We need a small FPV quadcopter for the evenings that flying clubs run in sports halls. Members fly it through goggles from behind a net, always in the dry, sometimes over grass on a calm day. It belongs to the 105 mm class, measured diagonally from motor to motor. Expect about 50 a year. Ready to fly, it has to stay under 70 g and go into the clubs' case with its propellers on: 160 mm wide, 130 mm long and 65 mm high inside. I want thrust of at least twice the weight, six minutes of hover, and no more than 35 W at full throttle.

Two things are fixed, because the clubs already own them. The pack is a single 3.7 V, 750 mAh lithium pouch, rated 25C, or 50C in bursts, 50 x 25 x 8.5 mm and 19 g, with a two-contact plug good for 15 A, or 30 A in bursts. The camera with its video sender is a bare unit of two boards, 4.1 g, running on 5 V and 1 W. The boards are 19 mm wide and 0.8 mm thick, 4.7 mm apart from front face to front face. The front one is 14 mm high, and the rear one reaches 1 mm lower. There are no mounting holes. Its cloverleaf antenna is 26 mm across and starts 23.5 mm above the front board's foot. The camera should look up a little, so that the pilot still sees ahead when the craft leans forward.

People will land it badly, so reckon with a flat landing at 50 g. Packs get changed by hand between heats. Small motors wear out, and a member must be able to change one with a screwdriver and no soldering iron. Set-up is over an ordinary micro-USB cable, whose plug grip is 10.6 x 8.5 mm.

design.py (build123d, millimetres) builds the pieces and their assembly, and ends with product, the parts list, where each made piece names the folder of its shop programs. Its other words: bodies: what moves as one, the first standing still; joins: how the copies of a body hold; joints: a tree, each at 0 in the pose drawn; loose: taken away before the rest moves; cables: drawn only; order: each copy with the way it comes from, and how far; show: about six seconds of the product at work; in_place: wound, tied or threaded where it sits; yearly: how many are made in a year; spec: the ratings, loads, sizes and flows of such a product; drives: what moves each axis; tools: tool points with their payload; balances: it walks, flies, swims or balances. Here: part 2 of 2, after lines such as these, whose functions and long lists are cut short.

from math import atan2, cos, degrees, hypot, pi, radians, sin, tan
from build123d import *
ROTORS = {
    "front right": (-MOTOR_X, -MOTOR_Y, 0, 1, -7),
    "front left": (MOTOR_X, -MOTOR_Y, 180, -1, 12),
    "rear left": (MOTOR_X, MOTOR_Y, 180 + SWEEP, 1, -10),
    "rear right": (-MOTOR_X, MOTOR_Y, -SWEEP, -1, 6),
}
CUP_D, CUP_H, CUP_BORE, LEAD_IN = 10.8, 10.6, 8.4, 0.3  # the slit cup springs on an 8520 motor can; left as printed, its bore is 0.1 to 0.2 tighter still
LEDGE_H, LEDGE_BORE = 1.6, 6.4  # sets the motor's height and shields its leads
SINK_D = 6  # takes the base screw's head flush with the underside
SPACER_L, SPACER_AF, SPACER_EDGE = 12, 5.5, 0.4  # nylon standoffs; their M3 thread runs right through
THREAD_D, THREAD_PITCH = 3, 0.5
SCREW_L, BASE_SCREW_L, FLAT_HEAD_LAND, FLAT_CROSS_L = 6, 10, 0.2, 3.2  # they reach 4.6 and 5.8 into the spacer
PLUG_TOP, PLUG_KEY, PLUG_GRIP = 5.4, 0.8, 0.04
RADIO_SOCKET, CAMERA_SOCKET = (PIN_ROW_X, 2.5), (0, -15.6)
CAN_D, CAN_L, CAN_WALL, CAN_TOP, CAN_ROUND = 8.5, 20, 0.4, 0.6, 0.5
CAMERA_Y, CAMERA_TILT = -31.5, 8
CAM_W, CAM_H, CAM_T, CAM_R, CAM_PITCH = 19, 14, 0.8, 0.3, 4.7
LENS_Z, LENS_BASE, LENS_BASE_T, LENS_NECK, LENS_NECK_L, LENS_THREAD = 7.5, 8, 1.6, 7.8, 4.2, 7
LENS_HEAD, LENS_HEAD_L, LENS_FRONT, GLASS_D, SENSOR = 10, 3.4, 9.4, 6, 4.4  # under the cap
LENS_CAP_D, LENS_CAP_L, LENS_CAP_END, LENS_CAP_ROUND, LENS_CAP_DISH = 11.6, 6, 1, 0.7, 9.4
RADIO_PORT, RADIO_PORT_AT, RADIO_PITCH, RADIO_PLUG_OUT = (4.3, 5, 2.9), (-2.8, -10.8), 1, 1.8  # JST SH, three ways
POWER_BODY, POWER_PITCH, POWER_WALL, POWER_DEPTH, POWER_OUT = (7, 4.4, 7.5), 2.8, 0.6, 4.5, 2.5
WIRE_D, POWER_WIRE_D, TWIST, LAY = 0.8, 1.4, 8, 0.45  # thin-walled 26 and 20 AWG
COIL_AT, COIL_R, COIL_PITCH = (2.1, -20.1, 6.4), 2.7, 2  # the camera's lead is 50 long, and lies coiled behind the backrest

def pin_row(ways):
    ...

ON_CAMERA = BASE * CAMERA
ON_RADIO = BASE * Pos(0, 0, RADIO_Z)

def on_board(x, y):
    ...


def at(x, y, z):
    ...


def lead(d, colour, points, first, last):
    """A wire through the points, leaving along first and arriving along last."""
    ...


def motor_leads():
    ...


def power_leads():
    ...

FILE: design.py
def camera_leads():
    x, y, z = COIL_AT
    coil = [(x - COIL_PITCH * k / 8, y + COIL_R * sin(k * pi / 4), z + COIL_R * cos(k * pi / 4)) for k in range(15)]
    arch = [(-1.4, -22.4, 10), (-0.9, -20.4, 12.4), (-0.4, -17.6, 13), (0, -15.4, 11.9)]
    for side, colour, pin in zip((1, -1), ("#d8323c", "black"), reversed(pin_row(2))):
        start = (ON_CAMERA * Pos(x + side * LAY, CAM_PITCH + CAM_T, LENS_Z - 1)).position
        end = (on_board(*CAMERA_SOCKET) * Pos(*pin, PLUG_TOP)).position
        yield lead(WIRE_D, colour, [start, *(at(*p) + Vector(side * LAY, 0, 0) for p in coil + arch), end], (0, 1, 0), (0, 0, -1))


def radio_leads():
    l, _, h = RADIO_PORT
    for k, colour, pin in zip((-1, 0, 1), ("#e8c51e", "#d8323c", "black"), reversed(pin_row(3))):
        start = (ON_RADIO * Pos(*RADIO_PORT_AT) * Pos(l / 2 + RADIO_PLUG_OUT, k * RADIO_PITCH, -h / 2)).position
        rise = (0, 1.2, 2.8)[k + 1]
        arch = [(6, -10.4 + k, 13.3), (11.6 - 0.5 * k, -8.6 + k, 15), (12.6, -3.4, 18 + rise), (11.6, 2.6 + 0.4 * k, 18.2 + rise), (10.2, 4.8 + k, 15.4), (7.6 + 0.8 * k, 3.7, 12.6 - 0.6 * k)]
        yield lead(WIRE_D, colour, [start, *(at(*p) for p in arch), (on_board(*RADIO_SOCKET) * Pos(*pin, PLUG_TOP)).position], (1, 0, 0), (0, 0, -1))


# ======== Product
def copies(name, count=4):
    return [f"{name}-{k}" for k in range(1, count + 1)]


def bought(name, material, finish, grams, **more):
    return {"bought": name, "material": material, "finish": finish, "grams": grams, **more}


def stator(k):
    return [f"Motor {n}-{k}" for n in ("can", "sleeve", "magnet", "end cap")] + [f"Motor {n}-{j}" for n in ("bush", "brush") for j in (2 * k - 1, 2 * k)]


def armature(k):
    return [f"Motor {n}-{k}" for n in ("shaft", "rotor disc", "commutator", "winding", "thrust washer")]


NUMBERED = list(enumerate(ROTORS, 1))
PROPELLERS = {name: f"{name.capitalize()} propeller-1" for name in ROTORS}
MOTOR = "coreless motor 8.5 x 20, shaft 1, 3.7 V, 2.2 A, 46000 rpm"
SOCKET, PLUG = "board socket Molex PicoBlade 53047, 2 ways, 1.25 pitch", "crimp plug Molex PicoBlade 51021, 2 ways, 1.25 pitch"
BOARD_SOCKETS, BOARD_PLUGS = ([*copies(f"Motor {half}"), f"Camera {half}-1", f"Signal {half}-1"] for half in ("socket", "plug"))
CAMERA_UNIT = "FPV camera with 5.8 GHz 25 mW video transmitter, FX797T type, 5 V 1 W, case removed"
RECEIVER = "micro receiver 2.4 GHz, 8 channels, PPM output, 5 V 0.15 W"
CAMERA_COPIES = [f"{n}-1" for n in ("Camera board", "Transmitter board", "Camera header", "Microphone", "Channel button", "Lens holder", "Lens barrel", "Lens glass", "Cloverleaf antenna")]
RECEIVER_COPIES = [f"Receiver {n}-1" for n in ("board", "processor", "radio chip", "socket", "aerial")]
LENS_AT, SIGHT = list((ON_CAMERA * Pos(0, -LENS_FRONT, LENS_Z)).position), [0, -cos(radians(CAMERA_TILT)), sin(radians(CAMERA_TILT))]
UP_SLOTS = [0, CAM_H * sin(radians(CAMERA_TILT)), CAM_H * cos(radians(CAMERA_TILT))]
ABOVE, BELOW = [0, 0, 1], [0, 0, -1]
TIE, POWER_RATING = "cable tie 2.5 x 100, nylon, 80 N", "for flight packs, two 1.5 mm banana contacts, 15 A, 30 A in bursts"

product = {
    "name": "3D-printed FPV micro quadcopter, 105 mm",
    "yearly": 50,
    "pieces": {
        "Frame": {"folder": "frame", "material": "ABS", "finish": "#1e1e21 plastic"},
        "Deck": {"folder": "deck", "material": "ABS", "finish": "#1e1e21 plastic"},
        "Flight controller": {"folder": "flight_controller", "material": "FR4", "finish": "#1565b0 plastic"},  # blue solder mask
        "Battery pad": {"folder": "battery_pad", "material": "foam", "finish": "black foam"},
        "Battery tray": {"folder": "battery_tray", "material": "ABS", "finish": "#1e1e21 plastic"},
        "Controller pad": {"folder": "controller_pad", "material": "foam", "finish": "black foam"},
        "Spacer": bought("nylon hexagon standoff M3 x 12, female-female, 5.5 across flats", "PA6", "white plastic", 0.27,
                         threads=[{"male": False, "d": THREAD_D, "pitch": THREAD_PITCH, "from": [0, 0, 0], "to": [0, 0, SPACER_L]}]),
        "Screw": bought("nylon pan head screw M3 x 6, cross recess", "PA6", "black plastic", 0.1,
                        threads=[{"male": True, "d": THREAD_D, "pitch": THREAD_PITCH, "from": [0, 0, 0], "to": [0, 0, -SCREW_L]}]),
        "Base screw": bought("nylon countersunk screw M3 x 10, cross recess", "PA6", "black plastic", 0.09,
                             threads=[{"male": True, "d": THREAD_D, "pitch": THREAD_PITCH, "from": [0, 0, -SINK_D / 2], "to": [0, 0, -BASE_SCREW_L]}]),
        "Motor can": bought(MOTOR, "steel, nickel plated", "chrome", 1.7),
        "Motor sleeve": bought(MOTOR, "copper alloy", "copper", 0.25),
        "Motor bush": bought(MOTOR, "sintered bronze", "bronze", 0.02),
        "Motor magnet": bought(MOTOR, "neodymium magnet", "steel", 2.2),
        "Motor end cap": bought(MOTOR, "PA6", "black plastic", 0.1),
        "Motor brush": bought(MOTOR, "silver alloy", "steel", 0.01, flexible=True),
        "Motor shaft": bought(MOTOR, "hardened stainless steel", "steel", 0.14),
        "Motor rotor disc": bought(MOTOR, "PBT", "white plastic", 0.05),
        "Motor commutator": bought(MOTOR, "silver alloy", "brass", 0.02),
        "Motor winding": bought(MOTOR, "enamelled copper", "copper", 0.55),
        "Motor thrust washer": bought(MOTOR, "PET", "white plastic", 0.001),
        **{f"{name.capitalize()} propeller": bought(f"two-blade propeller 55 mm, bore 1, {'anticlockwise' if spin > 0 else 'clockwise'}", "PP", "#ff8a24 plastic" if y < 0 else "#25282e plastic", 0.25)
           for name, (_, y, _, spin, _) in ROTORS.items()},
        "Motor socket": bought(SOCKET, "PA6, tinned brass pins", "white plastic", 0.05),
        "Motor plug": bought(PLUG, "PA6, tinned contacts", "white plastic", 0.04),
        "Camera socket": bought(SOCKET, "PA6, tinned brass pins", "white plastic", 0.05),
        "Camera plug": bought(PLUG, "PA6, tinned contacts", "white plastic", 0.04),
        "Signal socket": bought("board socket Molex PicoBlade 53047, 3 ways, 1.25 pitch", "PA6, tinned brass pins", "white plastic", 0.07),
        "Signal plug": bought("crimp plug Molex PicoBlade 51021, 3 ways, 1.25 pitch", "PA6, tinned contacts", "white plastic", 0.05),
        "Receiver board": bought(RECEIVER, "FR4", "#14607a paint", 0.9),
        "Receiver processor": bought(RECEIVER, "epoxy", "black plastic", 0.07),
        "Receiver radio chip": bought(RECEIVER, "epoxy", "black plastic", 0.05),
        "Receiver socket": bought(RECEIVER, "PA6", "white plastic", 0.08),
        "Receiver aerial": bought(RECEIVER, "copper wire in PVC", "#e0402c plastic", 0.03, flexible=True),
        "Receiver plug": bought("crimp plug JST SH, 3 ways, 1.0 pitch", "PA6, tinned contacts", "white plastic", 0.04),
        "Cable tie": bought(TIE, "PA6", "black plastic", 0.2, flexible=True),
        "Socket tie": bought(TIE, "PA6", "black plastic", 0.2, flexible=True),
        "Camera board": bought(CAMERA_UNIT, "FR4", "#222224 paint", 0.7),
        "Transmitter board": bought(CAMERA_UNIT, "FR4", "#18181a paint", 1.1),
        "Camera header": bought(CAMERA_UNIT, "tinned brass", "steel", 0.1),
        "Microphone": bought(CAMERA_UNIT, "aluminium", "black paint", 0.2),
        "Channel button": bought(CAMERA_UNIT, "steel", "steel", 0.05),
        "Lens holder": bought(CAMERA_UNIT, "PC", "black plastic", 0.2),
        "Lens barrel": bought(CAMERA_UNIT, "aluminium", "black paint", 0.55),
        "Lens glass": bought(CAMERA_UNIT, "glass", "clear", 0.5),
        "Lens cap": bought("push-on lens cap for a 10 mm barrel", "LDPE", "#232326 plastic", 0.2),
        "Cloverleaf antenna": bought(CAMERA_UNIT, "brass, nickel plated", "nickel", 0.7),
        "Camera band": bought("rubber band 2.6 x 0.9, black, a ring 10 across", "rubber NR", "black rubber", 0.1),
        "Battery": bought("lithium polymer pouch cell 8.5 x 25 x 50, 3.7 V, 750 mAh, 25C, 50C in bursts, leads", "foil pouch, lithium polymer", "#8a817c plastic", 19),
        "Battery strap": bought("back-to-back hook-and-loop tape 10 wide, cut to 112", "nylon fabric", "black fabric", 0.5, flexible=True),
        "Battery socket": bought(f"keyed wire socket {POWER_RATING}", "PA6, gilded contacts", "white plastic", 0.4),
        "Battery plug": bought(f"keyed wire plug {POWER_RATING}", "PA6, gilded contacts", "white plastic", 0.3),
    },
    "bodies": {"airframe": ["Frame-1"], "lens cap": ["Lens cap-1"], **{f"{name} rotor": [*armature(k), PROPELLERS[name]] for k, name in NUMBERED}},
    "joins": [
        *[[f"Motor can-{k}", "Frame-1", "press"] for k, _ in NUMBERED],
        *[[PROPELLERS[name], f"Motor shaft-{k}", "press"] for k, name in NUMBERED],
        *[[socket, "Flight controller-1", "solder"] for socket in BOARD_SOCKETS],
        # plugs hold by their sprung contacts and a friction bump, and pull out by hand
        *[[plug, plug.replace("plug", "socket"), "press"] for plug in [*BOARD_PLUGS, "Receiver plug-1", "Battery plug-1"]],
        ["Cable tie-1", "Deck-1", "tie"], ["Cable tie-1", "Receiver board-1", "tie"],
        ["Camera band-1", "Frame-1", "tie"], ["Camera band-1", "Microphone-1", "tie"], ["Camera band-1", "Camera header-1", "tie"],  # stretched by two thirds, it keeps the camera down in its slots with 2.1 N
        ["Socket tie-1", "Spacer-4", "tie"], ["Socket tie-1", "Battery socket-1", "tie"],
        *[[pad, face, "glue"] for pad in copies("Controller pad") for face in ("Frame-1", "Flight controller-1")],  # adhesive on both faces
        *[[pad, "Frame-1", "glue"] for pad in copies("Battery pad", 2)],  # self-adhesive
        ["Battery strap-1", "Frame-1", "tie"], ["Battery strap-1", "Battery-1", "tie"], ["Battery strap-1", "Battery tray-1", "tie"],  # closed by hook and loop, and opened for each change of cell
    ],
    "joints": [
        *[{"name": name, "type": "hinge", "on": "airframe", "moves": f"{name} rotor", "at": list(at(x, y, LEDGE_H + CAN_L)), "axis": [0, 0, spin]} for name, (x, y, _, spin, _) in ROTORS.items()],
        {"name": "uncap", "type": "slide", "on": "airframe", "moves": "lens cap", "at": LENS_AT, "axis": SIGHT, "range": [0, 2 * LENS_CAP_L], "loose": True},  # pulled off before flight
    ],
    # Direct drive: 2.2 A give 1.5 mN m and about 33 g of thrust each, at 28000 to 35000 rpm; together 2.1 times the weight. It hovers on 4.8 A for 7.5 minutes.
    # Starting from rest, with the cell sagging, each gives 4 mN m on 5.9 A, for under 0.1 s. The rotors have no guards.
    "drives": [{"joint": name, "by": [f"Motor can-{k}", f"Motor shaft-{k}"], "rated": 0.0015, "peak": 0.004, "speed": 35000 * 6, "brake": False} for k, name in NUMBERED],
    "tools": [{"on": "Lens barrel-1", "at": LENS_AT, "payload_kg": 0}],  # its tool is the camera; it carries nothing else
    "balances": True,  # it flies
    # Rails: VBAT, from the cell, 3.7 V (4.2 full), 9.3 A at full throttle and 24 A for the 0.1 s of a start, through the battery plug (15 A, 30 A in bursts)
    #        and the red and black pigtail to J1 and J2, and on through the 15 A fuse F1.
    #        VSYS, from J1 through the 2 A fuse F2 and the switch Q5, 0.5 A.
    #        +5V, from VSYS through the step-up converter U5, 0.3 A. It holds with the cell sagging to 2.1 V, and feeds the spare pads J7 and J8 too.
    #        +3V0, from +5V through the regulator U3, 50 mA: processor U1 and gyroscope and accelerometer U2, both on the board.
    # Motors, 2.2 A each on VBAT, switched low side, each with its shunt, twisted pair and plug: front right Q1, R31 and J11, front left Q2, R32 and J12,
    #        rear left Q3, R33 and J13, rear right Q4, R34 and J14. A start warms a plug's contacts by 7 K. The processor reads each shunt,
    #        and its firmware has to cut a motor that stays over the plug's 2.5 A for 0.2 s, as a blocked one does.
    #        It caps the throttle at 3.7 V over the cell's voltage. It keeps the motors off until the arming signal has gone from off to on,
    #        and once a computer has connected over USB, until the pack is unplugged.
    # Receiver: +5V, 30 mA, three-wire lead to J3, pulse train into PB1. Camera and transmitter: +5V, 0.2 A, red and black lead and plug to J4.
    # The cell is a bare flight pack, charged off the craft; the processor reads its voltage through R6 and R7. USB carries data only.
    # The TVS diodes D8 and D9, under the USB socket J6, lead a static discharge from its data pins to ground
    # There are no brakes, encoders, fans or stop button: the pilot disarms by radio, resistors hold the gates low, and the battery plug isolates.
    "cables": [*motor_leads(), *power_leads(), *camera_leads(), *radio_leads()],
    "order": [
        {"put": ["Frame-1"]},
        *[{"put": stator(k) + armature(k), "from": ABOVE, "travel": 15} for k, _ in NUMBERED],
        *[step for k, _ in NUMBERED for step in ({"put": [f"Spacer-{k}"], "from": ABOVE, "travel": 15}, {"put": [f"Base screw-{k}"], "from": BELOW, "travel": 12})],
        {"put": copies("Controller pad"), "from": ABOVE, "travel": 16},
        {"group": "controller", "steps": [{"put": ["Flight controller-1"]}, {"put": BOARD_SOCKETS, "from": ABOVE, "travel": 5}]},
        {"put": ["@controller"], "from": ABOVE, "travel": 18},  # the spacers guide its corners
        {"put": BOARD_PLUGS, "from": ABOVE, "travel": 14},  # while the deck is off; the camera lies ahead of the nose on its lead
        {"group": "deck", "steps": [
            {"put": ["Deck-1"]},
            {"put": RECEIVER_COPIES, "from": BELOW, "travel": 32},
            {"put": ["Cable tie-1"], "in_place": "tied"},
            {"put": ["Receiver plug-1"], "from": [1, 0, 0], "travel": 14},
        ]},
        {"put": ["@deck"], "from": ABOVE, "travel": 20},
        {"put": copies("Screw"), "from": ABOVE, "travel": 10},
        {"put": ["Battery socket-1"], "from": [0, 1, 0], "travel": 20},  # it hangs on the pigtail that was soldered to the controller before that went in
        {"put": ["Socket tie-1"], "in_place": "tied"},
        {"put": CAMERA_COPIES, "path": [UP_SLOTS, [0, -15, 0]]},
        {"put": ["Camera band-1"], "in_place": "threaded"},  # slipped over the sensor board before the camera goes in, then drawn through the seat and under the tongue
        {"put": ["Lens cap-1"], "from": SIGHT, "travel": 2 * LENS_CAP_L},
        {"put": list(PROPELLERS.values()), "from": ABOVE, "travel": 15},  # with each cup backed up from below, so that the arm takes none of the 33 N
        {"put": copies("Battery pad", 2), "from": BELOW, "travel": 6},
        {"put": ["Battery-1"], "from": BELOW, "travel": 12},
        {"put": ["Battery tray-1"], "from": BELOW, "travel": 12},
        {"put": ["Battery strap-1"], "in_place": "threaded"},
        {"put": ["Battery plug-1"], "path": [[0, 0, -POWER_DEPTH - LEAD_IN], [0, 15, 0]]},
    ],
    "show": [
        {"move": {"uncap": 2 * LENS_CAP_L}, "seconds": 0.5},
        {"move": dict.fromkeys(ROTORS, 360), "seconds": 1},  # armed, idling
        {"move": dict.fromkeys(ROTORS, 2520), "seconds": 2, "steady": True},  # lift
        {"move": {name: 4680 + 720 * spin for name, (_, _, _, spin, _) in ROTORS.items()}, "seconds": 1.5, "steady": True},  # yaw: one diagonal runs faster
        {"move": dict.fromkeys(ROTORS, 6120), "seconds": 1.5},
    ],
    "spec": {
        "grams": 63, "volts": 3.7, "watts": 35,
        "loads": [
            *({"on": f"Motor can-{k}", "newtons": 2.7, "way": BELOW, "at": list(at(x, y, LEDGE_H + CAN_L / 2))} for k, (x, y, *_) in enumerate(ROTORS.values(), 1)),
            {"on": "Lens barrel-1", "newtons": 3.4, "way": SIGHT, "at": LENS_AT},  # the cap is pulled off: the camera nods 4 degrees, until the jaws take it
        ],
    },
}
